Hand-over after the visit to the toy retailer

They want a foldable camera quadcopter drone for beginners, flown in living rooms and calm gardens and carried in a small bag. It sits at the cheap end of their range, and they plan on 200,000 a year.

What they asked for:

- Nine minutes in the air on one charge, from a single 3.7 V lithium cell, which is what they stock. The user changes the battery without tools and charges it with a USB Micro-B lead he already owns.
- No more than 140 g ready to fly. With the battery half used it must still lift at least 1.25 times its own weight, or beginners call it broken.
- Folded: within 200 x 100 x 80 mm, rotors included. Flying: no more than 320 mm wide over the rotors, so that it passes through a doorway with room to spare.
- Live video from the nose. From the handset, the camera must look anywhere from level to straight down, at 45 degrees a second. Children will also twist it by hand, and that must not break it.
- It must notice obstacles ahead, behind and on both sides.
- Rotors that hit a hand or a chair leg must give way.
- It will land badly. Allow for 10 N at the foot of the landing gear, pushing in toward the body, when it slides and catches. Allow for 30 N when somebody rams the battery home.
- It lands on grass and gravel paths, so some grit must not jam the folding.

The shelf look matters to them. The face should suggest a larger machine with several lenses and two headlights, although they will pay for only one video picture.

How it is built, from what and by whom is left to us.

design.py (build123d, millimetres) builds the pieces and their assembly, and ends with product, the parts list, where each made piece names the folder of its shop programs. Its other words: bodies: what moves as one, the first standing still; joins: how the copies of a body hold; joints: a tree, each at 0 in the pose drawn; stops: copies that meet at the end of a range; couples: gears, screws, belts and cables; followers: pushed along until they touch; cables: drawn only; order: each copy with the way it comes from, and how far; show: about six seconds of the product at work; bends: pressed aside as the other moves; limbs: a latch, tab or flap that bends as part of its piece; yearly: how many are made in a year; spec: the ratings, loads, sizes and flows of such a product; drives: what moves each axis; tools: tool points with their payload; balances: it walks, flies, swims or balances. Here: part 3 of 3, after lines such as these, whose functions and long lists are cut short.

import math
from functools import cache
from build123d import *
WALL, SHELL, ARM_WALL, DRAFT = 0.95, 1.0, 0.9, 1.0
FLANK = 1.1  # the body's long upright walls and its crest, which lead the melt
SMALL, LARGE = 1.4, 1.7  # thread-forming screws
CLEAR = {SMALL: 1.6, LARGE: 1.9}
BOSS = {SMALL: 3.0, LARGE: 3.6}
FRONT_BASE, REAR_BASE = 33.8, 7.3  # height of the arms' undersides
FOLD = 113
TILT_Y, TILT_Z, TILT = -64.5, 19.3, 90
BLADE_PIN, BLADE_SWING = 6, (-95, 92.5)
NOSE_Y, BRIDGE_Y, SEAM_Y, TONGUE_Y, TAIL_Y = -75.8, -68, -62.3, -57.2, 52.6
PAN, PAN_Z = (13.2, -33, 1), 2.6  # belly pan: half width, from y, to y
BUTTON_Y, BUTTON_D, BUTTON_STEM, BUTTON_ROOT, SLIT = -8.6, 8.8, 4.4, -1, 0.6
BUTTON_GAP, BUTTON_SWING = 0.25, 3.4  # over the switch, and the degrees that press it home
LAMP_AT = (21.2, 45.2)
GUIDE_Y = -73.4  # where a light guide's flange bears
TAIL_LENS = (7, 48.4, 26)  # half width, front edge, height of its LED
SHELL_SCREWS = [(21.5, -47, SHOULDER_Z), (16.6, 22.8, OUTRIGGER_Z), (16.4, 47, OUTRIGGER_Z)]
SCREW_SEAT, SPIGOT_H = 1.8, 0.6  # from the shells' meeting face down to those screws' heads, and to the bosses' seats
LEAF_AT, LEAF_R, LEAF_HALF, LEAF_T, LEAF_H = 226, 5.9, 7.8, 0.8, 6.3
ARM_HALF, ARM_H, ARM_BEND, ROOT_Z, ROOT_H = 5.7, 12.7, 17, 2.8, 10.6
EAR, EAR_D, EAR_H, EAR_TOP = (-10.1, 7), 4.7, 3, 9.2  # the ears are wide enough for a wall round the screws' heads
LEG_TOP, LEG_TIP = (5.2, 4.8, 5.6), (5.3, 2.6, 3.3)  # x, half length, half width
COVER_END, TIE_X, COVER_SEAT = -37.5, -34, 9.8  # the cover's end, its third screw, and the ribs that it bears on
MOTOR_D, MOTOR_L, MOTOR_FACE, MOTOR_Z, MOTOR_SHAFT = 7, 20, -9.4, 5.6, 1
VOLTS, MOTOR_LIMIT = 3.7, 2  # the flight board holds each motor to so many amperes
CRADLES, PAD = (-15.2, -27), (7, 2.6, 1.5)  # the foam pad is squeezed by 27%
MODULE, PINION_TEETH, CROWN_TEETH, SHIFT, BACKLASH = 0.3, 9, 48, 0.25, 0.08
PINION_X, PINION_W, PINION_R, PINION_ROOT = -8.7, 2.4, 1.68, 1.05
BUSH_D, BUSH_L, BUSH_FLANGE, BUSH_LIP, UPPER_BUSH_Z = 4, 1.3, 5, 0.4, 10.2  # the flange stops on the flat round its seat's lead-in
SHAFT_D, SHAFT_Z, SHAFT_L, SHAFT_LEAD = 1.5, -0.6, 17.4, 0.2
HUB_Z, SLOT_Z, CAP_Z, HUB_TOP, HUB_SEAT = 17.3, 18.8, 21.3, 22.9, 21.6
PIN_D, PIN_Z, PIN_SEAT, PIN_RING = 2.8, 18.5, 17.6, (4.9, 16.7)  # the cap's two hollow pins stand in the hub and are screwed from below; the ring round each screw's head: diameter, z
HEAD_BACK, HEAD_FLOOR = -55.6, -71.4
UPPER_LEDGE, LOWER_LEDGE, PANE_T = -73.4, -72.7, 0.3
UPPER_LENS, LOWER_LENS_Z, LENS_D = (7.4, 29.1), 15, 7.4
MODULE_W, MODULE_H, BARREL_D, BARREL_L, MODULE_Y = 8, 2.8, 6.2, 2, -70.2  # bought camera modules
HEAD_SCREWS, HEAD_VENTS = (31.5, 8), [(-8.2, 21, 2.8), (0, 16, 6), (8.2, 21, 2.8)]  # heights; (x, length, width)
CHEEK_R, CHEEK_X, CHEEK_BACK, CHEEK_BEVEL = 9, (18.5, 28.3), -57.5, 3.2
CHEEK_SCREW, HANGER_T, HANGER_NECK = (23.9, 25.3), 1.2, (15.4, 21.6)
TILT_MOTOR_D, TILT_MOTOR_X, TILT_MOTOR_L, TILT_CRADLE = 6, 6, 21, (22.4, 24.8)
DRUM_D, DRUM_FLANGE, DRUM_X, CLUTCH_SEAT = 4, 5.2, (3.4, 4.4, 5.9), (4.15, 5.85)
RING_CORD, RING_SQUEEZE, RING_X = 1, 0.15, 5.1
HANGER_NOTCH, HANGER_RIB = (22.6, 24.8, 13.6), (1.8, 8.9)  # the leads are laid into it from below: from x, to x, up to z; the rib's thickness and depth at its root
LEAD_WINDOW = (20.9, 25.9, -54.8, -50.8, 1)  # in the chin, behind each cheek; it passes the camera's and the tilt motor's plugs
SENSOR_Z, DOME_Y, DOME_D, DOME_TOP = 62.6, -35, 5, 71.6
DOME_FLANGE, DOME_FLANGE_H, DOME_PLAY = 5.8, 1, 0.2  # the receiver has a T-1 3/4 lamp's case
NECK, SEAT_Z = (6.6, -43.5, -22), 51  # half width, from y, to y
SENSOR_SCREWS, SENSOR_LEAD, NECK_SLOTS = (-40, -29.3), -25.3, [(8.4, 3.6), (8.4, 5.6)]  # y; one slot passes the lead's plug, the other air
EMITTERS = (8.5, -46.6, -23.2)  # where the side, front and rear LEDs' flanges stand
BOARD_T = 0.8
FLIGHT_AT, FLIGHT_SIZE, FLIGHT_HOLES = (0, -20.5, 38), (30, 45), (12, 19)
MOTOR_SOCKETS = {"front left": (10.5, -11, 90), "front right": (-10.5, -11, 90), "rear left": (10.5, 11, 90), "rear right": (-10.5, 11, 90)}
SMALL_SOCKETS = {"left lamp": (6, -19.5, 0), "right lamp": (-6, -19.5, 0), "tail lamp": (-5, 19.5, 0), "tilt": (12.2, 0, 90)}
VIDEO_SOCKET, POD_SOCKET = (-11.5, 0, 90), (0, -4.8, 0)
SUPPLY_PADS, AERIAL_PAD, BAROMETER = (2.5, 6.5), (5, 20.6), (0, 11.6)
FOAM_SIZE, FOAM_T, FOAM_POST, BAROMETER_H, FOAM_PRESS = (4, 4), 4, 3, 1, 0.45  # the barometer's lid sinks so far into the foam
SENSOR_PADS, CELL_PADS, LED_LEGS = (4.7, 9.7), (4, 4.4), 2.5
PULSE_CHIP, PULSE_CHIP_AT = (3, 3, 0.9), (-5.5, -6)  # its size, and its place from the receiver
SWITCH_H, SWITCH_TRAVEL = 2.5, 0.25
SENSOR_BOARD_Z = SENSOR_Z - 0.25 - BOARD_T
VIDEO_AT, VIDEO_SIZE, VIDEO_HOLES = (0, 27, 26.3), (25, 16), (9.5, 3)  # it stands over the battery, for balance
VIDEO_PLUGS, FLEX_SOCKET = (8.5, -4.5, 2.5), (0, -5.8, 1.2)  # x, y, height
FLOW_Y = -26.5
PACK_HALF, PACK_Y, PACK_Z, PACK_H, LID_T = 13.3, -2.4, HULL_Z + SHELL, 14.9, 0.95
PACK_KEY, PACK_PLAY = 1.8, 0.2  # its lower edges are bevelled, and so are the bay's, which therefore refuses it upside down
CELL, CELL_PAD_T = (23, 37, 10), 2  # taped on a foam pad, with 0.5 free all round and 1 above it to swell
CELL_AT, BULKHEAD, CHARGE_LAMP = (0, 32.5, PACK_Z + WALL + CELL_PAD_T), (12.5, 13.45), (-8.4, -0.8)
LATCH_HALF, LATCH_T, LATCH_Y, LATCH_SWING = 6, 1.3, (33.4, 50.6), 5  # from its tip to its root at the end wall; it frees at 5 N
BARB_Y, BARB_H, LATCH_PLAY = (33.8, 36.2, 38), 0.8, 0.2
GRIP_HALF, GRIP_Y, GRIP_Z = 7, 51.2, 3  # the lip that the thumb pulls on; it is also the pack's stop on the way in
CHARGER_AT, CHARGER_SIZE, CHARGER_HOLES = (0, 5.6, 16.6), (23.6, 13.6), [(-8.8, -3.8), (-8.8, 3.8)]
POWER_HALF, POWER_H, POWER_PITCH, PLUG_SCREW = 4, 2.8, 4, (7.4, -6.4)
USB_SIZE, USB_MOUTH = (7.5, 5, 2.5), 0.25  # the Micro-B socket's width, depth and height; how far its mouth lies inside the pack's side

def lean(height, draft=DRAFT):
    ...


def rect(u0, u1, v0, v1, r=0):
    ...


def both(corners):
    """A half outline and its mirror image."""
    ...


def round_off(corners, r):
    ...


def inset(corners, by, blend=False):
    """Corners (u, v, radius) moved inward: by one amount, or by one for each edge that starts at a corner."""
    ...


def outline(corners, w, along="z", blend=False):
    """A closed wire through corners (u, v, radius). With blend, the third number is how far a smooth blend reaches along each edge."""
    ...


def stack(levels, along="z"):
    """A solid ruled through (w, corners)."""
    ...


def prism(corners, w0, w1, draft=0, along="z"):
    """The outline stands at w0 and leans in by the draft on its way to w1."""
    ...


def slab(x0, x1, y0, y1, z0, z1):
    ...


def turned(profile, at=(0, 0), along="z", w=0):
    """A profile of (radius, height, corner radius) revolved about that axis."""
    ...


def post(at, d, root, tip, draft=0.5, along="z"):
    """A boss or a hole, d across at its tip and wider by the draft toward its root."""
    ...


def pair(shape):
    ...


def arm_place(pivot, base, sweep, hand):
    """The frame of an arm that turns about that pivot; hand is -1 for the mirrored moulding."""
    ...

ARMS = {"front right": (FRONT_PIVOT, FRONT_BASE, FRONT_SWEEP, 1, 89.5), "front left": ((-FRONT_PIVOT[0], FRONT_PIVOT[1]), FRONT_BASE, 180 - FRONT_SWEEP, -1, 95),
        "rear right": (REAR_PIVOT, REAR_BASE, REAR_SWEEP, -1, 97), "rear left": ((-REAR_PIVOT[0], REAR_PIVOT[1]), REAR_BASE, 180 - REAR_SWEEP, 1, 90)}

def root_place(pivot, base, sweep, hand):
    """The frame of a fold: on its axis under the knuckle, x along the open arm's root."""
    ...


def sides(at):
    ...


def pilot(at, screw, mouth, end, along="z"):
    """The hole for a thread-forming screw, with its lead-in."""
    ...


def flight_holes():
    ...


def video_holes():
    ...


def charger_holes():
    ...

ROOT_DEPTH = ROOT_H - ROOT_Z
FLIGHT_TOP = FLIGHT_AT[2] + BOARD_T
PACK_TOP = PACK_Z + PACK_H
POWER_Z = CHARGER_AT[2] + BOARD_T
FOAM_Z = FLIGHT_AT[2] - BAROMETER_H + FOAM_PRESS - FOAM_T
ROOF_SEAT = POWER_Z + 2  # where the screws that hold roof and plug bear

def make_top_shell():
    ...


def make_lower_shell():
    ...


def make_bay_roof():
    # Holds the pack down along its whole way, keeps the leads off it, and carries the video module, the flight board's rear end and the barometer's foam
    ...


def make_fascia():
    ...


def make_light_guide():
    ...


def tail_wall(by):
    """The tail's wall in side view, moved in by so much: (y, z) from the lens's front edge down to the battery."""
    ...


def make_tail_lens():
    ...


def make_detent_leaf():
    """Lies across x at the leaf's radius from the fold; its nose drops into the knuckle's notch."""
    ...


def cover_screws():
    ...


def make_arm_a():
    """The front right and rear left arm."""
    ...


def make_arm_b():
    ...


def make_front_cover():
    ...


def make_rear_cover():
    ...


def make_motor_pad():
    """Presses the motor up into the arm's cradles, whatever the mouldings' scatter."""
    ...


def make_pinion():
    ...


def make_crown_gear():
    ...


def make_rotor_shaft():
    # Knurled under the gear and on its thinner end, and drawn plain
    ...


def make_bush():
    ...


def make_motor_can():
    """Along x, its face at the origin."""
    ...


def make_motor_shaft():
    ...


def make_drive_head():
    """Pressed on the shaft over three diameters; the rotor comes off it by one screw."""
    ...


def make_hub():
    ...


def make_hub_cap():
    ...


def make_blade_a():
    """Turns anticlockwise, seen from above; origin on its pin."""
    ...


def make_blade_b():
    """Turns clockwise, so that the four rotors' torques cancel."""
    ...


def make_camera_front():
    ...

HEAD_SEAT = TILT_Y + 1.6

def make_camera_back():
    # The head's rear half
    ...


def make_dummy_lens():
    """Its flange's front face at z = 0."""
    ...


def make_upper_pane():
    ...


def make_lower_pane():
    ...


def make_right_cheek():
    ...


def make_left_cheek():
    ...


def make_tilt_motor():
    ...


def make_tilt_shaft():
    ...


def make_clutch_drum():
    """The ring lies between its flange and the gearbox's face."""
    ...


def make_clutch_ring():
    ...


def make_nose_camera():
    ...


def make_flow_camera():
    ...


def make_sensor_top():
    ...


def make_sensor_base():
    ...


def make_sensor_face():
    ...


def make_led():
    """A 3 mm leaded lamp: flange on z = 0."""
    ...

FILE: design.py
def make_receiver():
    high = DOME_TOP - SENSOR_BOARD_Z - BOARD_T
    with BuildPart() as receiver:
        add(turned([(0, 0), (DOME_FLANGE / 2, 0), (DOME_FLANGE / 2, DOME_FLANGE_H), (DOME_D / 2, DOME_FLANGE_H), (DOME_D / 2, high, DOME_D / 2 - 0.05), (0, high)]))
    return receiver.part


def make_pulse_chip():
    """Pulses the emitters in turn and reads the receiver."""
    with BuildPart() as chip:
        Box(*PULSE_CHIP, align=(Align.CENTER, Align.CENTER, Align.MIN))
    return chip.part


# ---------------------------------------------------------------- Boards, plugs and battery
def board(corners, holes, d):
    with BuildPart() as part:
        extrude(Face(outline(corners, 0)), amount=BOARD_T, dir=(0, 0, 1))
        with Locations(*holes):
            Cylinder(d / 2, 4, mode=Mode.SUBTRACT)
    return part.part


def centred(size, r):
    return rect(-size[0] / 2, size[0] / 2, -size[1] / 2, size[1] / 2, r)


FLIGHT_BOARD = (centred(FLIGHT_SIZE, 2), [(x - FLIGHT_AT[0], y - FLIGHT_AT[1]) for x, y in flight_holes()], CLEAR[SMALL])
SENSOR_BOARD = (rect(0.2 - EMITTERS[0], EMITTERS[0] - 0.2, EMITTERS[1] + 0.2 - DOME_Y, EMITTERS[2] - 0.2 - DOME_Y, 1.5), [(0, y - DOME_Y) for y in SENSOR_SCREWS], BOSS[SMALL] + 0.4)
CHARGER_BOARD = (centred(CHARGER_SIZE, 1), CHARGER_HOLES, CLEAR[SMALL])


def make_flight_board():
    return board(*FLIGHT_BOARD)


def make_sensor_board():
    return board(*SENSOR_BOARD)


def make_charger_board():
    return board(*CHARGER_BOARD)


def make_video_module():
    with BuildPart() as module:
        add(board(centred(VIDEO_SIZE, 1), sides(VIDEO_HOLES), CLEAR[SMALL]))
        with Locations((0, 2.5, BOARD_T)):
            Box(12, 9, 1.8, align=(Align.CENTER, Align.CENTER, Align.MIN))  # shield
        with Locations(*sides(VIDEO_PLUGS)), Locations((0, 0, BOARD_T)):
            Box(5, 4, VIDEO_PLUGS[2], align=(Align.CENTER, Align.CENTER, Align.MIN))  # sockets of the supply and the nose camera
        with Locations((*FLEX_SOCKET[:2], BOARD_T)):
            Box(7, 3.4, FLEX_SOCKET[2], align=(Align.CENTER, Align.CENTER, Align.MIN))  # and of the flow camera's flex
    return module.part


def socket(poles, pitch, depth, high):
    """A shrouded header with its keyed plug in it, standing on z = 0."""
    wide = (poles - 1) * pitch + 1.9 * pitch + 0.3
    with BuildPart() as part:
        Box(wide, depth, high - 1, align=(Align.CENTER, Align.CENTER, Align.MIN))
        Box(wide - 0.8, depth - 1, high, align=(Align.CENTER, Align.CENTER, Align.MIN))
        with Locations((0, depth / 2, high - 2.5)):
            Box(pitch, 0.8, 2, align=(Align.CENTER, Align.CENTER, Align.MIN), mode=Mode.SUBTRACT)  # keyway
    return part.part


MOTOR_SOCKET_H, SMALL_SOCKET_H = 7, 4.5


def make_motor_socket():
    return socket(2, 2, 4.5, MOTOR_SOCKET_H)


def make_lamp_socket():
    return socket(2, 1.25, 3.2, SMALL_SOCKET_H)


def make_signal_socket():
    return socket(3, 1.25, 3.2, SMALL_SOCKET_H)


def make_switch_body():
    with BuildPart() as body:
        Box(4.2, 3.2, SWITCH_H - 0.8, align=(Align.CENTER, Align.CENTER, Align.MIN))
        with Locations((0, 0, SWITCH_H - 1.5 - SWITCH_TRAVEL)):
            Cylinder(1.05, 2, align=(Align.CENTER, Align.CENTER, Align.MIN), mode=Mode.SUBTRACT)
    return body.part


def make_switch_key():
    with BuildPart() as key:
        with Locations((0, 0, SWITCH_H - 1.5)):
            Cylinder(1, 1.5, align=(Align.CENTER, Align.CENTER, Align.MIN))
    return key.part


def make_barometer_foam():
    """Stuck on the bay's roof; its bare, open-cell face presses on the barometer."""
    with BuildPart() as foam:
        with BuildSketch():
            RectangleRounded(*FOAM_SIZE, 0.5)
        extrude(amount=FOAM_T)
    return foam.part


def tray_form(wall=0):
    plan = inset(rect(-PACK_HALF, PACK_HALF, PACK_Y, TAIL_Y, 1.8), wall)
    top, knee = PACK_TOP - LID_T, PACK_Z + PACK_KEY + wall * 0.45
    nose, key = 0.9 - wall * 0.3, PACK_KEY + 0.15 - wall * 0.55
    return stack([(PACK_Z + wall, inset(plan, [nose, key, 0.3, key])), (knee, inset(plan, lean(top - knee, 0.7))), (top + wall, inset(plan, -lean(wall, 0.7)))])


def tray_notches(grow=0):
    """Mouths of the power socket and the USB Micro-B socket."""
    y = CHARGER_AT[1]
    return [prism(rect(-POWER_HALF - 0.1 - grow, POWER_HALF + 0.1 + grow, PACK_Y - 4, PACK_Y + 1.5), POWER_Z - 0.1 - grow, PACK_TOP, -DRAFT),
            prism(rect(PACK_HALF - 1.5, PACK_HALF + 4, y - 4.1 - grow, y + 4.1 + grow), POWER_Z - 0.3 - grow, PACK_TOP, -DRAFT)]

def make_battery_tray():
    """Closed all round; the cell has a room of its own behind a bulkhead, which also backs the charger board against the plug's push."""
    top, board_z, edge = PACK_TOP - LID_T, CHARGER_AT[2], CHARGER_SIZE[0] / 2 + 0.05
    inner = [prism(rect(-14, 14, *BULKHEAD), top, PACK_Z, -0.5), prism(rect(9.5, 14, CHARGER_AT[1] - 0.55, CHARGER_AT[1] + 0.55), PACK_Z, board_z, 0.5)]
    for x, y in charger_holes():  # each post is webbed to the wall, where a shoulder takes the USB plug's push
        inner += [post((x, y), BOSS[SMALL], PACK_Z, board_z), prism(rect(-14, x, y - 0.55, y + 0.55), PACK_Z, board_z, 0.5), prism(rect(-14, -edge, y - 0.45, y + 0.45), board_z - 0.1, POWER_Z, 0.5)]
    with BuildPart() as tray:
        add(tray_form())
        add(tray_form(WALL) - inner, mode=Mode.SUBTRACT)
        add(tray_notches() + [pilot(at, SMALL, board_z, board_z - 4) for at in charger_holes()], mode=Mode.SUBTRACT)
        add(pair(prism(rect(CELL_PADS[0] - 0.8, CELL_PADS[0] + 0.8, BULKHEAD[0] - 1, BULKHEAD[1] + 1), CELL_AT[2] + 1.5, top + 1, -0.5)), mode=Mode.SUBTRACT)  # for the cell's leads
        add(slab(-LATCH_HALF - 0.1, LATCH_HALF + 0.1, LATCH_Y[0] - 0.1, TAIL_Y - 0.6, PACK_Z + 0.1, PACK_Z + LATCH_T))
        with BuildSketch(Plane.XY.offset(PACK_Z - 1)):  # slit round the latch
            for grow, mode in ((1, Mode.ADD), (0, Mode.SUBTRACT)):
                with Locations((0, LATCH_Y[1])):
                    Rectangle(2 * (LATCH_HALF + grow), LATCH_Y[1] - LATCH_Y[0] + grow, align=(Align.CENTER, Align.MAX), mode=mode)
        extrude(amount=LATCH_T + 1.5, mode=Mode.SUBTRACT)
        add(prism([(BARB_Y[0], PACK_Z + 0.1), (BARB_Y[1], PACK_Z - BARB_H), (BARB_Y[2], PACK_Z - BARB_H), (BARB_Y[2], PACK_Z + 0.1)], 0.5 - LATCH_HALF, LATCH_HALF - 0.5, along="x"))
        add(prism(rect(-GRIP_HALF, GRIP_HALF, GRIP_Y, TAIL_Y - 0.15, 0.3), PACK_Z + 0.9, GRIP_Z, 0.5))
    return tray.part


def make_battery_lid():
    z, edge, y = PACK_TOP - LID_T, PACK_HALF - WALL - 0.05, BULKHEAD[0] - 0.05
    with BuildPart() as lid:
        add(prism(rect(-PACK_HALF, PACK_HALF, PACK_Y, TAIL_Y, 1.8), z, PACK_TOP))
        for y0, y1 in ((PACK_Y + WALL + 0.05, PACK_Y + WALL + 2.2), (y - 2, y)):  # lips that locate it in the corners of the board's room, away from the cell
            add(pair(prism(rect(edge - 2, edge, y0, y1, 0.9), z + 0.1, z - 1)))
        with Locations((*CHARGER_AT[:2], z)), Locations(CHARGE_LAMP):
            Cylinder(0.6, 4, mode=Mode.SUBTRACT)
    return lid.part


def cell_pad_outline():
    """Lies under the whole cell, but for the latch's room."""
    half, y0, y1, gap = CELL[0] / 2 - 0.8, CELL_AT[1] - CELL[1] / 2, CELL_AT[1] + CELL[1] / 2 - 0.5, LATCH_HALF + 1
    return round_off(both([(half, y0), (half, y1), (gap, y1), (gap, LATCH_Y[0] - 1)]), 0.5)


def make_cell_pad():
    with BuildPart() as pad:
        extrude(Face(outline(cell_pad_outline(), 0)), amount=CELL_PAD_T, dir=(0, 0, 1))
    return pad.part


def make_cell():
    with BuildPart() as cell:
        Box(*CELL, align=(Align.CENTER, Align.CENTER, Align.MIN))
        fillet(cell.edges().filter_by(Axis.Y), 1.5)
    return cell.part


def make_power_socket():
    """Its mouth at y = 0, standing on z = 0. Two funnels lead the blades in over its sprung contacts, which take up the bay's scatter."""
    with BuildPart() as part:
        Box(2 * POWER_HALF, 6, POWER_H, align=(Align.CENTER, Align.MIN, Align.MIN))
        with Locations(*sides((POWER_PITCH / 2, 0))), Locations((0, 0, POWER_H / 2 - 0.07)):
            Box(2.4, 10, 0.8, mode=Mode.SUBTRACT)
        x, z = POWER_PITCH / 2, POWER_H / 2
        add(pair(stack([(-0.1, rect(x - 1.75, x + 1.75, z - 1.05, z + 1.05)), (1.4, rect(x - 1.15, x + 1.15, z - 0.3, z + 0.3))], "y")), mode=Mode.SUBTRACT)
    return part.part


def make_charging_socket():
    """A USB Micro-B socket, its mouth at y = 0, standing on z = 0."""
    with BuildPart() as part:
        Box(*USB_SIZE, align=(Align.CENTER, Align.MIN, Align.MIN))
        add(prism(both([(2.7, 0.35), (3.45, 1.1), (3.45, 2.2)]), -1, 4.4, along="y"), mode=Mode.SUBTRACT)
        with Locations((0, 0.8, 1.3)):
            Box(3.7, 3.8, 0.6, align=(Align.CENTER, Align.MIN, Align.MIN))  # tongue
    return part.part


def make_power_plug():
    """Its blades leave its face at y = 0."""
    x, y = PLUG_SCREW[0], PLUG_SCREW[1] - PACK_Y
    with BuildPart() as part:
        Box(2 * POWER_HALF + 1, 6, POWER_H + 0.6, align=(Align.CENTER, Align.MAX, Align.MIN))
        with BuildSketch():
            with Locations((0, y)):
                SlotCenterToCenter(2 * x, 4)
            with Locations(*sides((x, y))):
                Circle(CLEAR[SMALL] / 2, mode=Mode.SUBTRACT)
        extrude(amount=1)
        blade = lambda by: rect(POWER_PITCH / 2 - 0.9 + 2 * by, POWER_PITCH / 2 + 0.9 - 2 * by, POWER_H / 2 - 0.3 + by, POWER_H / 2 + 0.3 - by)
        add(pair(stack([(-1, blade(0)), (3.8, blade(0)), (4.6, blade(0.2))], "y")))
    return part.part


def make_screw(d, length):
    """A pan-head thread-forming screw."""
    head, high = 0.95 * d, 0.83 * d
    with BuildPart() as screw:
        add(turned([(0, -length), (0.15, -length), (d / 2, 0.8 * d - length), (d / 2, 0), (head, 0), (head, 0.58 * high), (0.7 * head, high), (0, high)]))
        with Locations((0, 0, high)):
            Box(0.9 * d, 0.2 * d, high, mode=Mode.SUBTRACT)
            Box(0.2 * d, 0.9 * d, high, mode=Mode.SUBTRACT)
    return screw.part


# ---------------------------------------------------------------- Assembly
NAMES = list(ARMS)
FRONT, REAR = NAMES[:2], NAMES[2:]
HANDS = {"A": [n for n in NAMES if ARMS[n][3] > 0], "B": [n for n in NAMES if ARMS[n][3] < 0]}
ARM = {n: arm_place(*ARMS[n][:4]) for n in NAMES}
ROTOR = {n: ARM[n] * Rot(0, 0, ARMS[n][4]) for n in NAMES}
BLADE_AT = {n: [ROTOR[n] * Rot(0, 0, turn) * Pos(BLADE_PIN, 0, (SLOT_Z + CAP_Z) / 2) for turn in (0, 180)] for n in NAMES}
MOTOR = Pos(MOTOR_FACE, 0, MOTOR_Z)
TILT_MOTOR = Pos(TILT_MOTOR_X, TILT_Y, TILT_Z)
UP, DOWN, AHEAD, BEHIND, RIGHT, LEFT = (0, 0, 1), (0, 0, -1), (0, -1, 0), (0, 1, 0), (1, 0, 0), (-1, 0, 0)
LED_Y, TAIL_LED_Y = GUIDE_Y + 8, tail_wall(FLANK + 0.05)[1][0] - 6.5


def facing(at, way, x_dir=None):
    """Stands a piece at a point with its z that way."""
    return Plane(at, x_dir or (RIGHT if not way[0] else BEHIND), way).location


FLIGHT = Pos(*FLIGHT_AT[:2], FLIGHT_TOP) * Rot(0, 180, 0)


def on_flight_board(x, y, turn):
    return FLIGHT * Pos(x, y, 0) * Rot(0, 0, turn) * Rot(180, 0, 0)


def leaf_place(name):
    return root_place(*ARMS[name][:4]) * Pos(0, 0, ROOT_DEPTH - LEAF_H - 0.1) * Rot(0, 0, ARMS[name][3] * LEAF_AT)


if __name__ == "__main__":
    arm_a, arm_b, blade_a, blade_b = make_arm_a(), make_arm_b(), make_blade_a(), make_blade_b()
    front_cover, rear_cover, leaf, bush, drive_head, pad = make_front_cover(), make_rear_cover(), make_detent_leaf(), make_bush(), make_drive_head(), make_motor_pad()
    can, motor_shaft, pinion, gear, shaft = make_motor_can(), make_motor_shaft(), make_pinion(), make_crown_gear(), make_rotor_shaft()
    hub, hub_cap, guide, led, lens, upper_pane = make_hub(), make_hub_cap(), make_light_guide(), make_led(), make_dummy_lens(), make_upper_pane()
    motor_socket, lamp_socket, signal_socket = make_motor_socket(), make_lamp_socket(), make_signal_socket()
    short_screw, long_screw, shell_screw = make_screw(SMALL, 4), make_screw(SMALL, 5), make_screw(LARGE, 5)
    assembly = Compound(children=[
        Location() * make_lower_shell(),  # Lower shell-1
        Location() * make_top_shell(),  # Top shell-1
        *[facing((*at, z - SCREW_SEAT), DOWN) * shell_screw for x, y, z in SHELL_SCREWS for at in sides((x, y))],  # Shell screw
        Location() * make_fascia(),  # Fascia-1
        facing((0, SEAM_Y - SHELL, LAMP_AT[1]), AHEAD) * short_screw,  # Fascia screw-1
        *[Pos(s * LAMP_AT[0], GUIDE_Y, LAMP_AT[1]) * Rot(0, 90 - 90 * s, 0) * guide for s in (1, -1)],  # Light guide
        *[facing((s * LAMP_AT[0], LED_Y, LAMP_AT[1]), AHEAD) * led for s in (1, -1)],  # Headlight LED
        Location() * make_tail_lens(),  # Tail lens-1
        facing((0, TAIL_LED_Y, TAIL_LENS[2]), BEHIND) * led,  # Tail LED-1
        *[leaf_place(n) * leaf for n in NAMES],  # Detent leaf
        *[ARM[n] * arm_a for n in HANDS["A"]],  # Arm A
        *[ARM[n] * arm_b for n in HANDS["B"]],  # Arm B
        *[ARM[n] * front_cover for n in FRONT],  # Front cover
        *[ARM[n] * rear_cover for n in REAR],  # Rear cover
        *[ARM[n] * facing((*at, EAR_H - 1.1), DOWN) * short_screw for n in NAMES for at in cover_screws()],  # Cover screw
        *[ARM[n] * Pos(sum(CRADLES) / 2, 0, SHELL) * pad for n in NAMES],  # Motor pad
        *[ARM[n] * place * bush for n in NAMES for place in (Pos(0, 0, UPPER_BUSH_Z), facing((0, 0, SHELL), DOWN))],  # Bush
        *[ARM[n] * MOTOR * can for n in NAMES],  # Motor
        *[ARM[n] * MOTOR * motor_shaft for n in NAMES],  # Motor shaft
        *[ARM[n] * facing((PINION_X, 0, MOTOR_Z), RIGHT, UP) * pinion for n in NAMES],  # Pinion
        *[ARM[n] * gear for n in NAMES],  # Crown gear
        *[ARM[n] * Pos(0, 0, SHAFT_Z) * shaft for n in NAMES],  # Rotor shaft
        *[ROTOR[n] * drive_head for n in NAMES],  # Drive head
        *[ROTOR[n] * hub for n in NAMES],  # Hub
        *[ROTOR[n] * hub_cap for n in NAMES],  # Hub cap
        *[ROTOR[n] * Pos(0, 0, HUB_SEAT) * short_screw for n in NAMES],  # Hub screw
        *[ROTOR[n] * facing((*at, PIN_SEAT), DOWN) * short_screw for n in NAMES for at in sides((BLADE_PIN, 0))],  # Blade screw
        *[place * blade_a for n in HANDS["A"] for place in BLADE_AT[n]],  # Blade A
        *[place * blade_b for n in HANDS["B"] for place in BLADE_AT[n]],  # Blade B
        Location() * make_camera_front(),  # Camera front-1
        Location() * make_camera_back(),  # Camera back-1
        *[facing((0, HEAD_SEAT, z), BEHIND) * short_screw for z in HEAD_SCREWS],  # Camera screw
        facing((0, MODULE_Y, LOWER_LENS_Z), AHEAD) * make_nose_camera(),  # Nose camera-1
        *[facing((x, HEAD_FLOOR, z), AHEAD) * lens for x, z in sides(UPPER_LENS)],  # Dummy lens
        facing((0, UPPER_LEDGE, 0), AHEAD) * upper_pane,  # Upper pane-1
        facing((0, UPPER_LEDGE - PANE_T, 0), BEHIND, LEFT) * upper_pane,  # Upper pane-2
        facing((0, LOWER_LEDGE, 0), AHEAD) * make_lower_pane(),  # Lower pane-1
        Location() * make_tilt_motor(),  # Tilt motor-1
        TILT_MOTOR * make_tilt_shaft(),  # Tilt shaft-1
        TILT_MOTOR * make_clutch_drum(),  # Clutch drum-1
        facing((RING_X, TILT_Y, TILT_Z), RIGHT) * make_clutch_ring(),  # Clutch ring-1
        Location() * make_right_cheek(),  # Right cheek-1
        Location() * make_left_cheek(),  # Left cheek-1
        *[facing((x, TILT_Y - SHELL, z), AHEAD) * long_screw for x, z in sides(CHEEK_SCREW)],  # Cheek screw
        Location() * make_sensor_top(),  # Sensor top-1
        Location() * make_sensor_base(),  # Sensor base-1
        Location() * make_sensor_face(),  # Sensor face-1
        Pos(0, DOME_Y, SENSOR_BOARD_Z) * make_sensor_board(),  # Sensor board-1
        *[facing(at, way) * led for at, way in (((0, EMITTERS[1], SENSOR_Z), AHEAD), ((0, EMITTERS[2], SENSOR_Z), BEHIND), ((EMITTERS[0], DOME_Y, SENSOR_Z), RIGHT), ((-EMITTERS[0], DOME_Y, SENSOR_Z), LEFT))],  # Infrared LED
        Pos(0, DOME_Y, SENSOR_BOARD_Z + BOARD_T) * make_receiver(),  # Infrared receiver-1
        Pos(PULSE_CHIP_AT[0], DOME_Y + PULSE_CHIP_AT[1], SENSOR_BOARD_Z + BOARD_T) * make_pulse_chip(),  # Pulse chip-1
        *[facing((0, y, SEAT_Z - SHELL), DOWN) * make_screw(SMALL, 6) for y in SENSOR_SCREWS],  # Sensor screw
        FLIGHT * make_flight_board(),  # Flight board-1
        *[Pos(*at, FLIGHT_TOP) * short_screw for at in flight_holes()],  # Board screw
        *[on_flight_board(*MOTOR_SOCKETS[n]) * motor_socket for n in NAMES],  # Motor socket
        *[on_flight_board(*at) * lamp_socket for at in SMALL_SOCKETS.values()],  # Small socket
        on_flight_board(*VIDEO_SOCKET) * signal_socket,  # Signal socket-1
        on_flight_board(*POD_SOCKET) * signal_socket,  # Signal socket-2
        Pos(0, BUTTON_Y, FLIGHT_TOP) * make_switch_body(),  # Power switch-1
        Pos(0, BUTTON_Y, FLIGHT_TOP) * make_switch_key(),  # Switch key-1
        Pos(0, FLIGHT_AT[1] + BAROMETER[1], FOAM_Z) * make_barometer_foam(),  # Barometer foam-1
        Pos(VIDEO_AT) * make_video_module(),  # Video module-1
        *[Pos(*at, VIDEO_AT[2] + BOARD_T) * short_screw for at in video_holes()],  # Board screw
        facing((0, FLOW_Y, PAN_Z + SHELL), DOWN) * make_flow_camera(),  # Flow camera-1
        Pos(0, PACK_Y - 0.1, POWER_Z) * make_power_plug(),  # Power plug-1
        Location() * make_bay_roof(),  # Bay roof-1
        *[Pos(*at, ROOF_SEAT) * make_screw(SMALL, 6) for at in sides(PLUG_SCREW)],  # Roof screw
        Location() * make_battery_tray(),  # Battery tray-1
        Location() * make_battery_lid(),  # Battery lid-1
        Pos(0, 0, PACK_Z + WALL) * make_cell_pad(),  # Cell pad-1
        Pos(CELL_AT) * make_cell(),  # Cell-1
        Pos(CHARGER_AT) * make_charger_board(),  # Charger board-1
        *[Pos(*at, POWER_Z) * short_screw for at in charger_holes()],  # Board screw
        Pos(0, PACK_Y, POWER_Z) * make_power_socket(),  # Power socket-1
        Pos(PACK_HALF - USB_MOUTH, CHARGER_AT[1], POWER_Z) * Rot(0, 0, 90) * make_charging_socket(),  # Charging socket-1
    ])


# ---------------------------------------------------------------- Product
def copies(name, *numbers):
    return [f"{name}-{k}" for k in numbers]


def arm_copies(name):
    """The names of one arm's pieces."""
    k, hand = NAMES.index(name) + 1, "A" if name in HANDS["A"] else "B"
    j = HANDS[hand].index(name) + 1
    own = {piece: f"{piece}-{k}" for piece in ("Motor", "Motor shaft", "Motor pad", "Pinion", "Crown gear", "Rotor shaft", "Drive head", "Hub", "Hub cap", "Hub screw", "Detent leaf", "Motor socket")}
    two = {piece: copies(piece, 2 * k - 1, 2 * k) for piece in ("Bush", "Blade screw")} | {"Cover screw": copies("Cover screw", 3 * k - 2, 3 * k - 1, 3 * k)}
    return {**own, **two, "Arm": f"Arm {hand}-{j}", "Cover": f"Front cover-{k}" if name in FRONT else f"Rear cover-{k - 2}", "Blade": copies(f"Blade {hand}", 2 * j - 1, 2 * j)}


def point(place, *at):
    return [round(v, 3) for v in (place * Pos(*at)).position]


def way(place, *along):
    return [round(v, 5) for v in (place * Pos(*along)).position - place.position]


def stowed(name):
    """The rotor's turn that lays the blades along the arm; on a rear arm the outer blade then folds aside."""
    return {f"{name} rotor": -ARMS[name][4], **({f"{name} blade 1": -85 * ARMS[name][3]} if name in REAR else {})}


def put(names, side=None, travel=12):
    return {"put": [names] if isinstance(names, str) else names, **({"from": list(side), "travel": travel} if side else {})}


def leads(d, colours, apart, through):
    """Wires side by side along one way; apart is the step between them, once or for each point."""
    apart = apart if isinstance(apart, list) else [apart] * len(through)
    return [{"d": d, "finish": f"{colour} plastic", "through": [[body, [round(v + (k - (len(colours) - 1) / 2) * s, 2) for v, s in zip(at, step)], list(heading)] for (body, at, heading), step in zip(through, apart)]}
            for k, colour in enumerate(colours)]


def plug_of(at, high):
    return tuple(point(FLIGHT, at[0], at[1], -high))


def motor_leads(name):
    """From the motor along the arm, up through the hollow pivot and to the flight board. The plug's housing goes on once the leads are threaded, before the arm is fitted."""
    arm, root, hand, s = ARM[name], root_place(*ARMS[name][:4]), ARMS[name][3], math.copysign(1, ARMS[name][0][0])
    out, body, end = root * Rot(0, 0, hand * LEAF_AT), f"{name} arm", plug_of(MOTOR_SOCKETS[name], MOTOR_SOCKET_H)
    path = [(body, point(arm, x, 0, 6.5), way(arm, -1, 0, 0)) for x in (MOTOR_FACE - MOTOR_L, TIE_X, -56)]
    apart = [way(arm, 0, w, 0) for w in (2.4, 6, 0.9)] + [way(root, 0, 0.9, 0)] * 2 + [way(out, 0, -0.9, 0)] * 2
    path += [(body, point(root, 3.4, 0, 4), way(root, -1, 0, 0)), (body, point(root, 0, 0, 7.4), UP), ("frame", point(root, 0, 0, 9.8), UP), ("frame", point(out, 2.8, 0, 12.4), way(out, 1, 0, 0))]
    side = math.copysign(0.9, apart[-1][1])
    if name in FRONT:  # a bight gives the slack for the fold and for plugging in
        path += on_frame(((s * 16.2, -30.6, 48.6), (-s, 0, -0.3)), ((s * 13.6, -25, 46.5), BEHIND), ((s * 11, -22.4, 46.8), (-s, 0, 0.2)), ((s * 9, -26, 48.6), (0, -1, 0.2)), (end, DOWN))
        apart += [(0, side, 0), (s * side, 0, 0), (0, side, 0), (-s * side, 0, 0), (0, -side * 2, 0)]
    else:
        path += on_frame(((s * 16.6, 36, 22.6), (-s, -0.1, 0.15)), ((s * 14.2, 33, 26), (0, -0.6, 0.8)), ((s * 12.5, 16, 38), (-s * 0.1, -0.8, 0.6)), ((s * 10.5, -4, 49), AHEAD), (end, DOWN))
        apart += [(0, side, 0), (-s * side * 0.7, side * 0.7, 0), (-s * side, 0, 0), (-s * side, 0, 0), (0, side * 2, 0)]
    colours = ("red", "blue") if hand < 0 else ("black", "white")  # red and white are plus, on pin 1; the right side's leads lie in the other order
    return leads(0.7, colours[::-1] if s > 0 else colours, apart, path)


def on_frame(*points):
    return [("frame", at, heading) for at, heading in points]


def lamp_leads(s):
    end = plug_of(SMALL_SOCKETS["right lamp" if s > 0 else "left lamp"], SMALL_SOCKET_H)
    path = on_frame(((s * LAMP_AT[0], LED_Y + 4, LAMP_AT[1]), BEHIND), ((s * 16, -55, 46), (-s, 0.5, 0.1)), ((s * 7, -50, 46.5), (-s * 0.3, 1, 0)), ((end[0], end[1] - 3.5, end[2] + 3.5), BEHIND), (end, DOWN))
    return leads(0.6, ("black", "red"), [(2.5, 0, 0), (0.4, s * 0.8, 0), (0.9, s * 0.3, 0), (1.25, 0, 0), (1.25, 0, 0)], path)


GREY, DARK = "#55565a plastic", "#3c3d40 plastic"
MADE = {  # name: material, finish
    "Lower shell": ("ABS", DARK), "Top shell": ("ABS", DARK), "Fascia": ("ABS", "#5e5d5c paint"), "Light guide": ("ABS", "#606164 plastic"),
    "Tail lens": ("PC", "#77787b plastic"),
    "Detent leaf": ("acetal (POM)", "black plastic"), "Arm A": ("ABS", GREY), "Arm B": ("ABS", GREY), "Front cover": ("ABS", GREY), "Rear cover": ("ABS", GREY),
    "Bush": ("sintered bronze", "bronze"), "Pinion": ("PA6", "white plastic"), "Crown gear": ("acetal (POM)", "white plastic"), "Rotor shaft": ("stainless steel 304", "stainless steel"),
    "Drive head": ("acetal (POM)", GREY), "Hub": ("PA6", GREY), "Hub cap": ("ABS", GREY), "Blade A": ("PP", GREY), "Blade B": ("PP", GREY),
    "Camera front": ("ABS", GREY), "Camera back": ("ABS", GREY), "Dummy lens": ("acrylic", "#6a7596 plastic"), "Upper pane": ("PET", "clear"), "Lower pane": ("PET", "clear"),
    "Clutch drum": ("acetal (POM)", "white plastic"), "Right cheek": ("ABS", GREY), "Left cheek": ("ABS", GREY), "Sensor top": ("ABS", GREY), "Sensor base": ("ABS", GREY), "Sensor face": ("ABS", GREY),
    "Sensor board": ("FR4", "green plastic"), "Flight board": ("FR4", "green plastic"), "Charger board": ("FR4", "green plastic"), "Barometer foam": ("foam", "black foam"), "Motor pad": ("foam", "black foam"),
    "Battery tray": ("ABS", DARK), "Battery lid": ("ABS", DARK), "Cell pad": ("foam", "black foam"), "Bay roof": ("ABS", DARK)}
ROTOR_MOTOR = "coreless DC motor 720, 3.7 V 1.5 A, 19,000 rpm/V, 0.45 ohm, knurled shaft"
GEAR_MOTOR = "DC gear motor 6 x 21, 700:1, 3 V 0.2 A, keyed end cap"
BOUGHT = {  # name: what is ordered, finish, material, grams
    "Motor": (ROTOR_MOTOR, "nickel", "steel", 3.2), "Motor shaft": (ROTOR_MOTOR, "steel", "steel", 0.1),
    "Tilt motor": (GEAR_MOTOR, "black plastic", "PA6", 1.2), "Tilt shaft": (GEAR_MOTOR, "black plastic", "PA6", 0.02),
    "Nose camera": ("camera module 8 x 8, 720p, 3.3 V", "#59627e plastic", "PC", 0.4), "Flow camera": ("optical-flow camera module 8 x 8, 3.3 V", "black plastic", "PC", 0.3),
    "Video module": ("Wi-Fi video module 2.4 GHz, 3.7 V 0.25 A", "green plastic", "FR4", 1.5),
    "Headlight LED": ("white LED, 3 mm, 3 V 20 mA", "white plastic", "PC", 0.08), "Tail LED": ("red LED, 3 mm, 2 V 10 mA", "red plastic", "PC", 0.08),
    "Infrared LED": ("infrared LED, 3 mm, 940 nm, 1.3 V 20 mA", "#8a8c92 plastic", "PC", 0.08), "Infrared receiver": ("infrared receiver 38 kHz in a round 5 mm lamp case, three leads, 2.5 to 5.5 V", "#2c2c30 plastic", "PC", 0.2),
    "Motor socket": ("JST PH header with plug, 2 poles, 2 A", "white plastic", "PA6", 0.15), "Small socket": ("PicoBlade header with plug, 2 poles, 1 A", "white plastic", "PA6", 0.05),
    "Signal socket": ("PicoBlade header with plug, 3 poles, 1 A", "white plastic", "PA6", 0.07),
    "Power switch": ("tactile switch 4.2 x 3.2, 50 mA", "steel", "PA6", 0.04), "Switch key": ("tactile switch 4.2 x 3.2, 50 mA", "black plastic", "PA6", 0.01),
    "Power plug": ("blade battery plug, 2 poles, 10 A", "black plastic", "PA6", 0.4), "Power socket": ("blade battery socket, 2 poles, 10 A", "black plastic", "PA6", 0.3),
    "Charging socket": ("USB Micro-B socket, surface-mounted, 5 V 1 A", "nickel", "steel", 0.4), "Pulse chip": ("8-pin microcontroller 3 x 3, 2 to 5.5 V", "black plastic", "PA6", 0.03),
    "Cell": ("lithium polymer cell 102335, 3.7 V 700 mAh 25C, with protection circuit and thermistor", "aluminium", "aluminium", 17)}
SCREWS = {"Shell screw": (LARGE, 5), "Fascia screw": (SMALL, 4), "Cover screw": (SMALL, 4), "Hub screw": (SMALL, 4), "Camera screw": (SMALL, 4),
          "Cheek screw": (SMALL, 5), "Sensor screw": (SMALL, 6), "Board screw": (SMALL, 4), "Blade screw": (SMALL, 4), "Roof screw": (SMALL, 6)}

pieces = {name: {"folder": name.lower().replace(" ", "_"), "material": material, "finish": finish} for name, (material, finish) in MADE.items()}
pieces |= {name: {"bought": what, "finish": finish, "material": material, "grams": grams} for name, (what, finish, material, grams) in BOUGHT.items()}
pieces |= {name: {"bought": f"TAPPING {d}x{length}", "finish": "blackened steel"} for name, (d, length) in SCREWS.items()}
pieces["Clutch ring"] = {"bought": f"ORING {DRUM_D}x{RING_CORD}", "material": "rubber NBR", "finish": "black rubber"}  # 70 Shore A
pieces["Detent leaf"]["flexible"] = True

bodies = {"frame": ["Lower shell-1"],
          "camera": ["Camera front-1", "Camera back-1", "Nose camera-1", "Lower pane-1", "Tilt shaft-1", "Clutch drum-1", "Clutch ring-1", *copies("Camera screw", 1, 2), *copies("Dummy lens", 1, 2), *copies("Upper pane", 1, 2)],
          "battery": ["Battery tray-1", "Battery lid-1", "Cell-1", "Cell pad-1", "Charger board-1", "Power socket-1", "Charging socket-1", *copies("Board screw", 7, 8)],
          "switch key": ["Switch key-1"]}
joints = [{"name": "camera tilt", "type": "hinge", "on": "frame", "moves": "camera", "at": [0, TILT_Y, TILT_Z], "axis": RIGHT, "range": [0, TILT]},
          {"name": "battery", "type": "slide", "on": "frame", "moves": "battery", "at": [0, TAIL_Y, PACK_Z + PACK_H / 2], "axis": BEHIND, "range": [0, TAIL_Y - PACK_Y + 2], "comes_out": True, "after": {"latch": LATCH_SWING}},
          {"name": "switch", "type": "slide", "on": "frame", "moves": "switch key", "at": [0, BUTTON_Y, FLIGHT_TOP + SWITCH_H], "axis": DOWN, "range": [0, SWITCH_TRAVEL]}]
stops = [{"joint": "camera tilt", "at": at, "between": ["Camera front-1", "Lower shell-1"]} for at in (0, TILT)]
drives = [{"joint": "camera tilt", "by": ["Tilt motor-1", "Tilt shaft-1"], "rated": 0.007, "peak": 0.01, "speed": 45}]  # the peak is the clutch's, which slips at the stops and under a hand
joins = [[a, b, "glue"] for a, b in (("Light guide-1", "Fascia-1"), ("Light guide-2", "Fascia-1"), ("Headlight LED-1", "Light guide-1"), ("Headlight LED-2", "Light guide-2"), ("Tail lens-1", "Top shell-1"),
                                     ("Tail LED-1", "Tail lens-1"), ("Dummy lens-1", "Camera front-1"), ("Dummy lens-2", "Camera front-1"), ("Upper pane-1", "Camera front-1"), ("Upper pane-2", "Camera front-1"),
                                     ("Lower pane-1", "Camera front-1"), ("Nose camera-1", "Camera front-1"), ("Flow camera-1", "Lower shell-1"), ("Sensor face-1", "Sensor base-1"),
                                     ("Barometer foam-1", "Bay roof-1"), ("Cell pad-1", "Battery tray-1"), ("Cell-1", "Cell pad-1"))]
joins += [["Clutch drum-1", "Tilt shaft-1", "press"]]
SOCKETS = [*copies("Motor socket", 1, 2, 3, 4), *copies("Small socket", 1, 2, 3, 4), *copies("Signal socket", 1, 2)]
joins += [[part, "Flight board-1", "solder"] for part in (*SOCKETS, "Power switch-1")] + [[part, "Charger board-1", "solder"] for part in ("Power socket-1", "Charging socket-1")]
joins += [[part, "Sensor board-1", "solder"] for part in (*copies("Infrared LED", 1, 2, 3, 4), "Infrared receiver-1", "Pulse chip-1")]
joins += [["Battery lid-1", "Battery tray-1", "weld"]]  # ultrasonic; the lid's energy ridge isn't drawn
couples, bends, arm_groups = [], [], []
for name in NAMES:
    own, (pivot, base, _, hand, _), place = arm_copies(name), ARMS[name], ARM[name]
    arm, rotor, motor, fold = (f"{name} {word}" for word in ("arm", "rotor", "motor", "fold"))
    bodies[arm] = [own["Arm"], own["Cover"], own["Motor"], own["Motor pad"], *own["Cover screw"], *own["Bush"]]
    bodies[rotor] = [own["Rotor shaft"], own["Crown gear"], own["Drive head"], own["Hub"], own["Hub cap"], own["Hub screw"], *own["Blade screw"]]
    bodies[motor] = [own["Motor shaft"], own["Pinion"]]
    first = name.replace("front", "rear")  # a front leg only clears the rear arm once that is folded
    joints += [{"name": fold, "type": "hinge", "on": "frame", "moves": arm, "at": [*pivot, base + ROOT_Z + ROOT_DEPTH / 2], "axis": [0, 0, hand], "range": [0, FOLD],
                "holds_by": [own["Detent leaf"], own["Arm"]], "after": {**stowed(first), **({f"{first} fold": FOLD, **stowed(name)} if name in FRONT else {})}},
               {"name": rotor, "type": "hinge", "on": arm, "moves": rotor, "at": point(place, 0, 0, MOTOR_Z), "axis": UP},
               {"name": motor, "type": "hinge", "on": arm, "moves": motor, "at": point(place * MOTOR, 0, 0, 0), "axis": way(place, 1, 0, 0)}]
    stops += [{"joint": fold, "at": at, "between": [own["Arm"], "Lower shell-1"]} for at in (0, FOLD)]
    for k, (blade, at) in enumerate(zip(own["Blade"], BLADE_AT[name]), 1):
        swing = sorted(hand * a for a in BLADE_SWING)
        bodies[f"{name} blade {k}"] = [blade]
        joints.append({"name": f"{name} blade {k}", "type": "hinge", "on": rotor, "moves": f"{name} blade {k}", "at": point(at, 0, 0, 0), "axis": UP, "range": swing})
        stops += [{"joint": f"{name} blade {k}", "at": a, "between": [blade, own["Hub"]]} for a in swing]
    # At 8,400 rpm a rotor lifts 42 g and takes 4 mN m, or 1.8 A. The craft, 120 g, hovers at 7,050 rpm and 1.3 A a motor. With 0.06 ohm in the cell and its plug,
    # full thrust is 1.6 times the weight on a full cell, where the current limit sets it, 1.45 at 3.8 V and 1.3 at 3.6 V. Rated torque is that of 1.5 A, peak that of the limit.
    couples.append({"follows": motor, "drive": rotor, "ratio": CROWN_TEETH / PINION_TEETH, "between": [own["Pinion"], own["Crown gear"]]})
    drives.append({"joint": rotor, "by": [own["Motor"], own["Motor shaft"]], "rated": 0.0033, "peak": 0.0045, "speed": 50400})
    bends.append([own["Detent leaf"], own["Arm"]])
    joins += [[own[a], own[b], "press"] for a, b in (("Pinion", "Motor shaft"), ("Crown gear", "Rotor shaft"), ("Drive head", "Rotor shaft"))]  # each on a knurl that isn't drawn
    joins += [[own["Bush"][0], own["Arm"], "press"], [own["Bush"][1], own["Cover"], "press"], [own["Motor pad"], own["Cover"], "glue"]]
    arm_groups += [{"group": f"{name} spindle", "steps": [put(own["Rotor shaft"]), put(own["Crown gear"], DOWN, 14)]},
                   {"group": f"{name} drive", "steps": [put([own["Motor"], own["Motor shaft"]]), put(own["Pinion"], way(place, 1, 0, 0), 6)]},
                   {"group": f"{name} cover", "steps": [put(own["Cover"]), put([own["Bush"][1], own["Motor pad"]], UP, 10)]},
                   {"group": f"{name} propeller", "steps": [put(own["Hub cap"]), put(own["Blade"], DOWN), put(own["Hub"], DOWN), put(own["Blade screw"], DOWN)]},
                   {"group": arm, "steps": [put(own["Arm"]), put(own["Bush"][0], DOWN, 16), put(f"@{name} spindle", DOWN, 20), put(own["Drive head"], UP), put(f"@{name} drive", DOWN),
                                            put(f"@{name} cover", DOWN), put(own["Cover screw"], DOWN), put(f"@{name} propeller", UP), put(own["Hub screw"], UP)]}]

# All that plugs in is built into the open lower shell, where the sockets face up. The battery plug comes already soldered to the flight board, which lies aside on its leads until the roof is on.
# The top goes on last: the pod's and the tail lamp's leads have loops that let it lie beside the craft while they are plugged in.
order = [*arm_groups,
         {"group": "infrared board", "steps": [put("Sensor board-1"), put([*copies("Infrared LED", 1, 2, 3, 4), "Infrared receiver-1", "Pulse chip-1"], UP)]},
         {"group": "sensor pod", "steps": [put("Sensor base-1"), put("@infrared board", UP), put("Sensor top-1", UP, 22), put("Sensor face-1", AHEAD)]},
         {"group": "flight board", "steps": [put("Flight board-1"), put(SOCKETS, UP), put(["Power switch-1", "Switch key-1"], UP)]},
         {"group": "tail light", "steps": [put("Tail lens-1"), put("Tail LED-1", AHEAD)]},
         {"group": "top", "steps": [put("Top shell-1"), put("@sensor pod", UP), put(copies("Sensor screw", 1, 2), DOWN, 25), put("@tail light", DOWN, 22)]},
         {"group": "roof", "steps": [put("Bay roof-1"), put(["Barometer foam-1", "Video module-1"], UP, 16), put(copies("Board screw", 5, 6), UP)]},
         {"group": "nose", "steps": [put("Fascia-1"), put(copies("Light guide", 1, 2), BEHIND, 22), put(copies("Headlight LED", 1, 2), BEHIND, 16)]},
         {"group": "clutch", "steps": [put("Clutch drum-1"), put("Clutch ring-1", RIGHT, 5)]},
         {"group": "tilt drive", "steps": [put(["Tilt motor-1", "Tilt shaft-1"]), put("@clutch", LEFT, 6)]},
         {"group": "camera head", "steps": [put("Camera front-1"), put(["Nose camera-1", *copies("Dummy lens", 1, 2)], BEHIND), put(["Lower pane-1", *copies("Upper pane", 1, 2)], AHEAD),
                                            put("@tilt drive", BEHIND), put("Camera back-1", BEHIND), put(copies("Camera screw", 1, 2), BEHIND, 16)]},
         {"group": "charger", "steps": [put("Charger board-1"), put(["Power socket-1", "Charging socket-1"], UP)]},
         {"group": "battery", "steps": [put("Battery tray-1"), put("@charger", UP), put(copies("Board screw", 7, 8), UP), put("Cell pad-1", UP, 16), put("Cell-1", UP, 14), put("Battery lid-1", UP)]},
         put("Lower shell-1"), put("Flow camera-1", UP, 48), put("Power plug-1", UP, 34), put("@roof", UP, 30), put(copies("Roof screw", 1, 2), UP, 36),
         put("@flight board", UP, 15), put(copies("Board screw", 1, 2, 3, 4), UP, 15), put(copies("Detent leaf", 1, 2, 3, 4), UP), *[put(f"@{name} arm", UP, 40) for name in REAR + FRONT],
         put("@nose", AHEAD), put("Fascia screw-1", AHEAD, 20), put("@camera head", AHEAD, 25), put(["Right cheek-1", "Left cheek-1"], AHEAD, 20), put(copies("Cheek screw", 1, 2), AHEAD, 16),
         put("@top", UP, 40), put(copies("Shell screw", 1, 2, 3, 4, 5, 6), DOWN, 25), put("@battery", BEHIND, TAIL_Y - PACK_Y + 2)]

# Rails. VBAT: the cell, 3.7 V, 17 A rated; 4.4 A in a hover and 8.6 A at most, through the 10 A blade plug and two 20 AWG leads to the flight board.
#        3V0: the flight board's regulator, 50 mA, for the controller, gyro, barometer and radio.
# Rotor motors: VBAT and one low-side MOSFET each (Q1 to Q4), by a pair through the hollow pivot to a 2 A socket. A shunt under each MOSFET (R21 to R24) goes to the controller,
#        which shortens the pulses to hold 2 A, and stops all four motors if one stays blocked for a fifth of a second.
# Tilt motor, 0.2 A: VBAT through a bridge (Q8 to Q11), by a pair through the right hanger. Headlights and tail LED: VBAT through Q5, a pair each.
# Video module, 0.25 A, and sensor pod, 0.1 A: VBAT switched by Q6, ground and one data wire each. Each camera has a socket on the video module.
# Pin 1 of each motor, lamp, video and pod socket is plus, and takes the red lead, or a motor's white one.
# The power button wakes the controller; it also stops the motors. There are no brakes or encoders.
tilt_plug, tail_plug, video_plug, pod_plug = (plug_of(at, SMALL_SOCKET_H) for at in (SMALL_SOCKETS["tilt"], SMALL_SOCKETS["tail lamp"], VIDEO_SOCKET, POD_SOCKET))
video_top, aerial = VIDEO_AT[2] + BOARD_T, plug_of(AERIAL_PAD, 0)
video_y, video_z, notch_x, notch_z = VIDEO_AT[1] + VIDEO_PLUGS[1], video_top + VIDEO_PLUGS[2], sum(HANGER_NOTCH[:2]) / 2, HANGER_NOTCH[2] - 1.1
window_x, window_y = sum(LEAD_WINDOW[:2]) / 2, sum(LEAD_WINDOW[2:4]) / 2
cables = [wire for name in NAMES for wire in motor_leads(name)] + lamp_leads(1) + lamp_leads(-1)
cables += leads(0.6, ("black", "red"), [(2.5, 0, 0)] + [(1.25, 0, 0)] * 6, on_frame(
    ((0, TAIL_LED_Y - 4, TAIL_LENS[2]), AHEAD), ((2, 33, 32), (0.1, -1, 0.3)), ((4, 14, 33), AHEAD), ((4.5, 11, 36), UP), ((5, 30, 38), BEHIND), ((7, 14, 44.5), (0, -1, 0.2)), (tail_plug, DOWN)))
cables += leads(0.6, ("dark grey", "black"), [(0, 0.7, 0)] + [(0.7, 0, 0)] * 3 + [(0, 0.7, 0)] * 4 + [(0.7, 0, 0), (0, 1.25, 0)], on_frame(
    ((TILT_CRADLE[1] + 1.4, TILT_Y, TILT_Z - TILT_MOTOR_D / 2), DOWN), ((notch_x, CHEEK_BACK - 1, notch_z), BEHIND), ((notch_x, CHEEK_BACK + 1.5, notch_z), BEHIND), ((notch_x, -53.8, 18), UP),
    ((window_x, window_y, 35), UP), ((17.5, -52, 40), (-1, 0.2, 0.4)), ((8, -47, 44), (-1, 0.4, 0.1)), ((0, -38, 44), (-0.4, 1, 0)), ((-6.4, -25, 46), (-0.5, 1, 0)), (tilt_plug, DOWN)))
cables += leads(1.1, ("black",), (0, 0, 0), [("camera", (0, MODULE_Y + MODULE_H, LOWER_LENS_Z), BEHIND), ("camera", (-5, -61.5, 16.5), (-1, 0, 0.25)), ("camera", (-16, TILT_Y, TILT_Z), LEFT), *on_frame(
    ((-20, TILT_Y, TILT_Z), LEFT), ((-24, -63.5, 16), (0, 0.5, -1)), ((-notch_x, CHEEK_BACK, notch_z), BEHIND), ((-notch_x, -53.4, 17), UP), ((-window_x, window_y, 35), UP), ((-17.5, -51, 40), (1, 0.5, 0.2)),
    ((-15.5, -43, 41.5), BEHIND), ((-14.6, -32, 41), BEHIND), ((-14.6, -8, 41), BEHIND), ((-13, 8, 39), (0.2, 1, -0.3)), ((-VIDEO_PLUGS[0], video_y - 4, video_z + 4), BEHIND), ((-VIDEO_PLUGS[0], video_y, video_z), DOWN))])
cables += leads(0.3, ("#b5772a",), (0, 0, 0), on_frame(
    ((0, FLOW_Y + 2, PAN_Z + SHELL + MODULE_H), UP), ((6.5, -18, 20), (0, 0.6, 0.8)), ((6.5, -5, 27.5), BEHIND), ((0, 12, 27.7), BEHIND), ((0, VIDEO_AT[1] + FLEX_SOCKET[1] - 1.7, video_top + 0.6), BEHIND)))
cables += leads(0.6, ("red", "black", "yellow"), [(1.25, 0, 0), (0.8, 0, 0), (0.7, 0, 0), (0.7, 0, 0), (0, 1.25, 0)], on_frame(
    ((VIDEO_PLUGS[0], video_y, video_z), UP), ((9, 8, 41), (0, -1, 0.3)), ((6, -8, 43), AHEAD), ((7.5, -17, 46.5), (0.7, -0.7, 0)), (video_plug, DOWN)))
cables += leads(0.6, ("yellow", "black", "red"), [(1.25, 0, 0), (0.7, 0, 0), (0.7, 0, 0), (0, 0, 0.7), (0.7, 0, 0), (0.7, 0, 0), (0.9, 0, 0), (0.9, 0, 0), (1.27, 0, 0)], on_frame(
    (pod_plug, UP), ((-1.5, -21, 45.8), (-0.4, 1, 0)), ((-4, 6, 43), BEHIND), ((-1, 14, 43), RIGHT), ((2.4, 6, 46.5), AHEAD), ((2.6, -14, 48), AHEAD),
    ((0, SENSOR_LEAD + 3, 47.8), (-0.2, -1, 0)), ((0, SENSOR_LEAD, SEAT_Z + 0.5), UP), ((SENSOR_PADS[0], DOME_Y + SENSOR_PADS[1], SENSOR_BOARD_Z), UP)))
# The pack's plus is its right pole and the flight board's is its left pad, so the battery leads take half a twist
cables += leads(1.5, ("red", "black"), [(-POWER_PITCH, 0, 0), (0, 0, POWER_PITCH)] + [(POWER_PITCH, 0, 0)] * 3 + [(2 * SUPPLY_PADS[0], 0, 0)], on_frame(
    ((0, PACK_Y - 6.1, POWER_Z + POWER_H / 2), AHEAD), ((0, -18, 19), AHEAD), ((0, -28, 19), AHEAD), ((0, -33.5, 24.5), UP), ((0, -21, 31), BEHIND), (plug_of((0, SUPPLY_PADS[1]), -BOARD_T), UP)))
cables += leads(1.2, ("black", "red"), (2 * CELL_PADS[0], 0, 0), [("battery", (0, CELL_AT[1] - CELL[1] / 2, 12.4), AHEAD), ("battery", (0, CHARGER_AT[1] + CELL_PADS[1], CHARGER_AT[2]), UP)])
cables += leads(0.6, ("white",), (0, 0, 0), on_frame((aerial, UP), ((aerial[0] - 2, aerial[1] + 5, aerial[2] + 3), BEHIND), ((aerial[0] - 2, aerial[1] + 29, aerial[2] + 1), BEHIND)))  # radio aerial: a quarter-wave wire, so its end is free
cables += leads(0.8, ("grey",), (0, 0, 0), on_frame(((-7.5, VIDEO_AT[1] + 6.8, video_top), UP), ((-5, VIDEO_AT[1] + 1, video_top + 6), AHEAD), ((-4, VIDEO_AT[1] - 20, video_top + 5), AHEAD)))  # video aerial, likewise

spin = lambda turns: {f"{n} rotor": ARMS[n][3] * 360 * turns for n in NAMES}
product = {
    "name": "Folding camera quadcopter",
    "yearly": 200000,
    "pieces": pieces, "bodies": bodies, "joins": joins, "joints": joints, "stops": stops, "couples": couples, "drives": drives, "bends": bends,
    "limbs": [{"name": "button", "of": "Top shell-1", "box": [[-BUTTON_D / 2 - 0.3, BUTTON_Y - BUTTON_D / 2 - 0.3, FLIGHT_TOP + 1], [BUTTON_D / 2 + 0.3, BUTTON_ROOT, 55]],
               "at": [0, BUTTON_ROOT, 51], "axis": RIGHT, "range": [0, BUTTON_SWING]},
              {"name": "latch", "of": "Battery tray-1", "box": [[-LATCH_HALF - 0.4, LATCH_Y[0] - 0.4, PACK_Z - 2], [LATCH_HALF + 0.4, LATCH_Y[1], PACK_Z + 2]],
               "at": [0, LATCH_Y[1], PACK_Z + LATCH_T / 2], "axis": LEFT, "range": [0, LATCH_SWING]}],
    "followers": [{"joint": "switch", "between": ["Switch key-1", "button"], "toward": -1}],
    "cables": cables, "order": order, "balances": True,
    "tools": [{"on": "Nose camera-1", "at": [0, MODULE_Y - BARREL_L, LOWER_LENS_Z], "payload_kg": 0}],
    "show": [{"move": {"button": BUTTON_SWING}, "seconds": 0.2}, {"move": {"button": 0}, "light": True, "seconds": 0.2},
             {"move": {**spin(3), "camera tilt": TILT}, "seconds": 1.6, "steady": True}, {"move": {**spin(6), "camera tilt": 0}, "seconds": 1.6, "steady": True},
             {"move": {joint: spin(6).get(joint, 0) + value for n in NAMES for joint, value in stowed(n).items()}, "seconds": 0.6},
             {"move": {f"{n} fold": FOLD for n in REAR}, "seconds": 1}, {"move": {f"{n} fold": FOLD for n in FRONT}, "seconds": 1}],
    "spec": {"grams": 105,
             "volts": VOLTS, "run_hours": 0.15,
             "loads": [{"on": "Front cover-1", "newtons": 10, "way": way(ARM[FRONT[0]], -1, 0, 0), "at": point(ARM[FRONT[0]], LEG_TIP[0], 0, 1 - FRONT_BASE)},  # a leg catches in a sliding landing
                       {"on": "Power plug-1", "newtons": 30, "way": AHEAD}]},  # the battery is pushed home
}
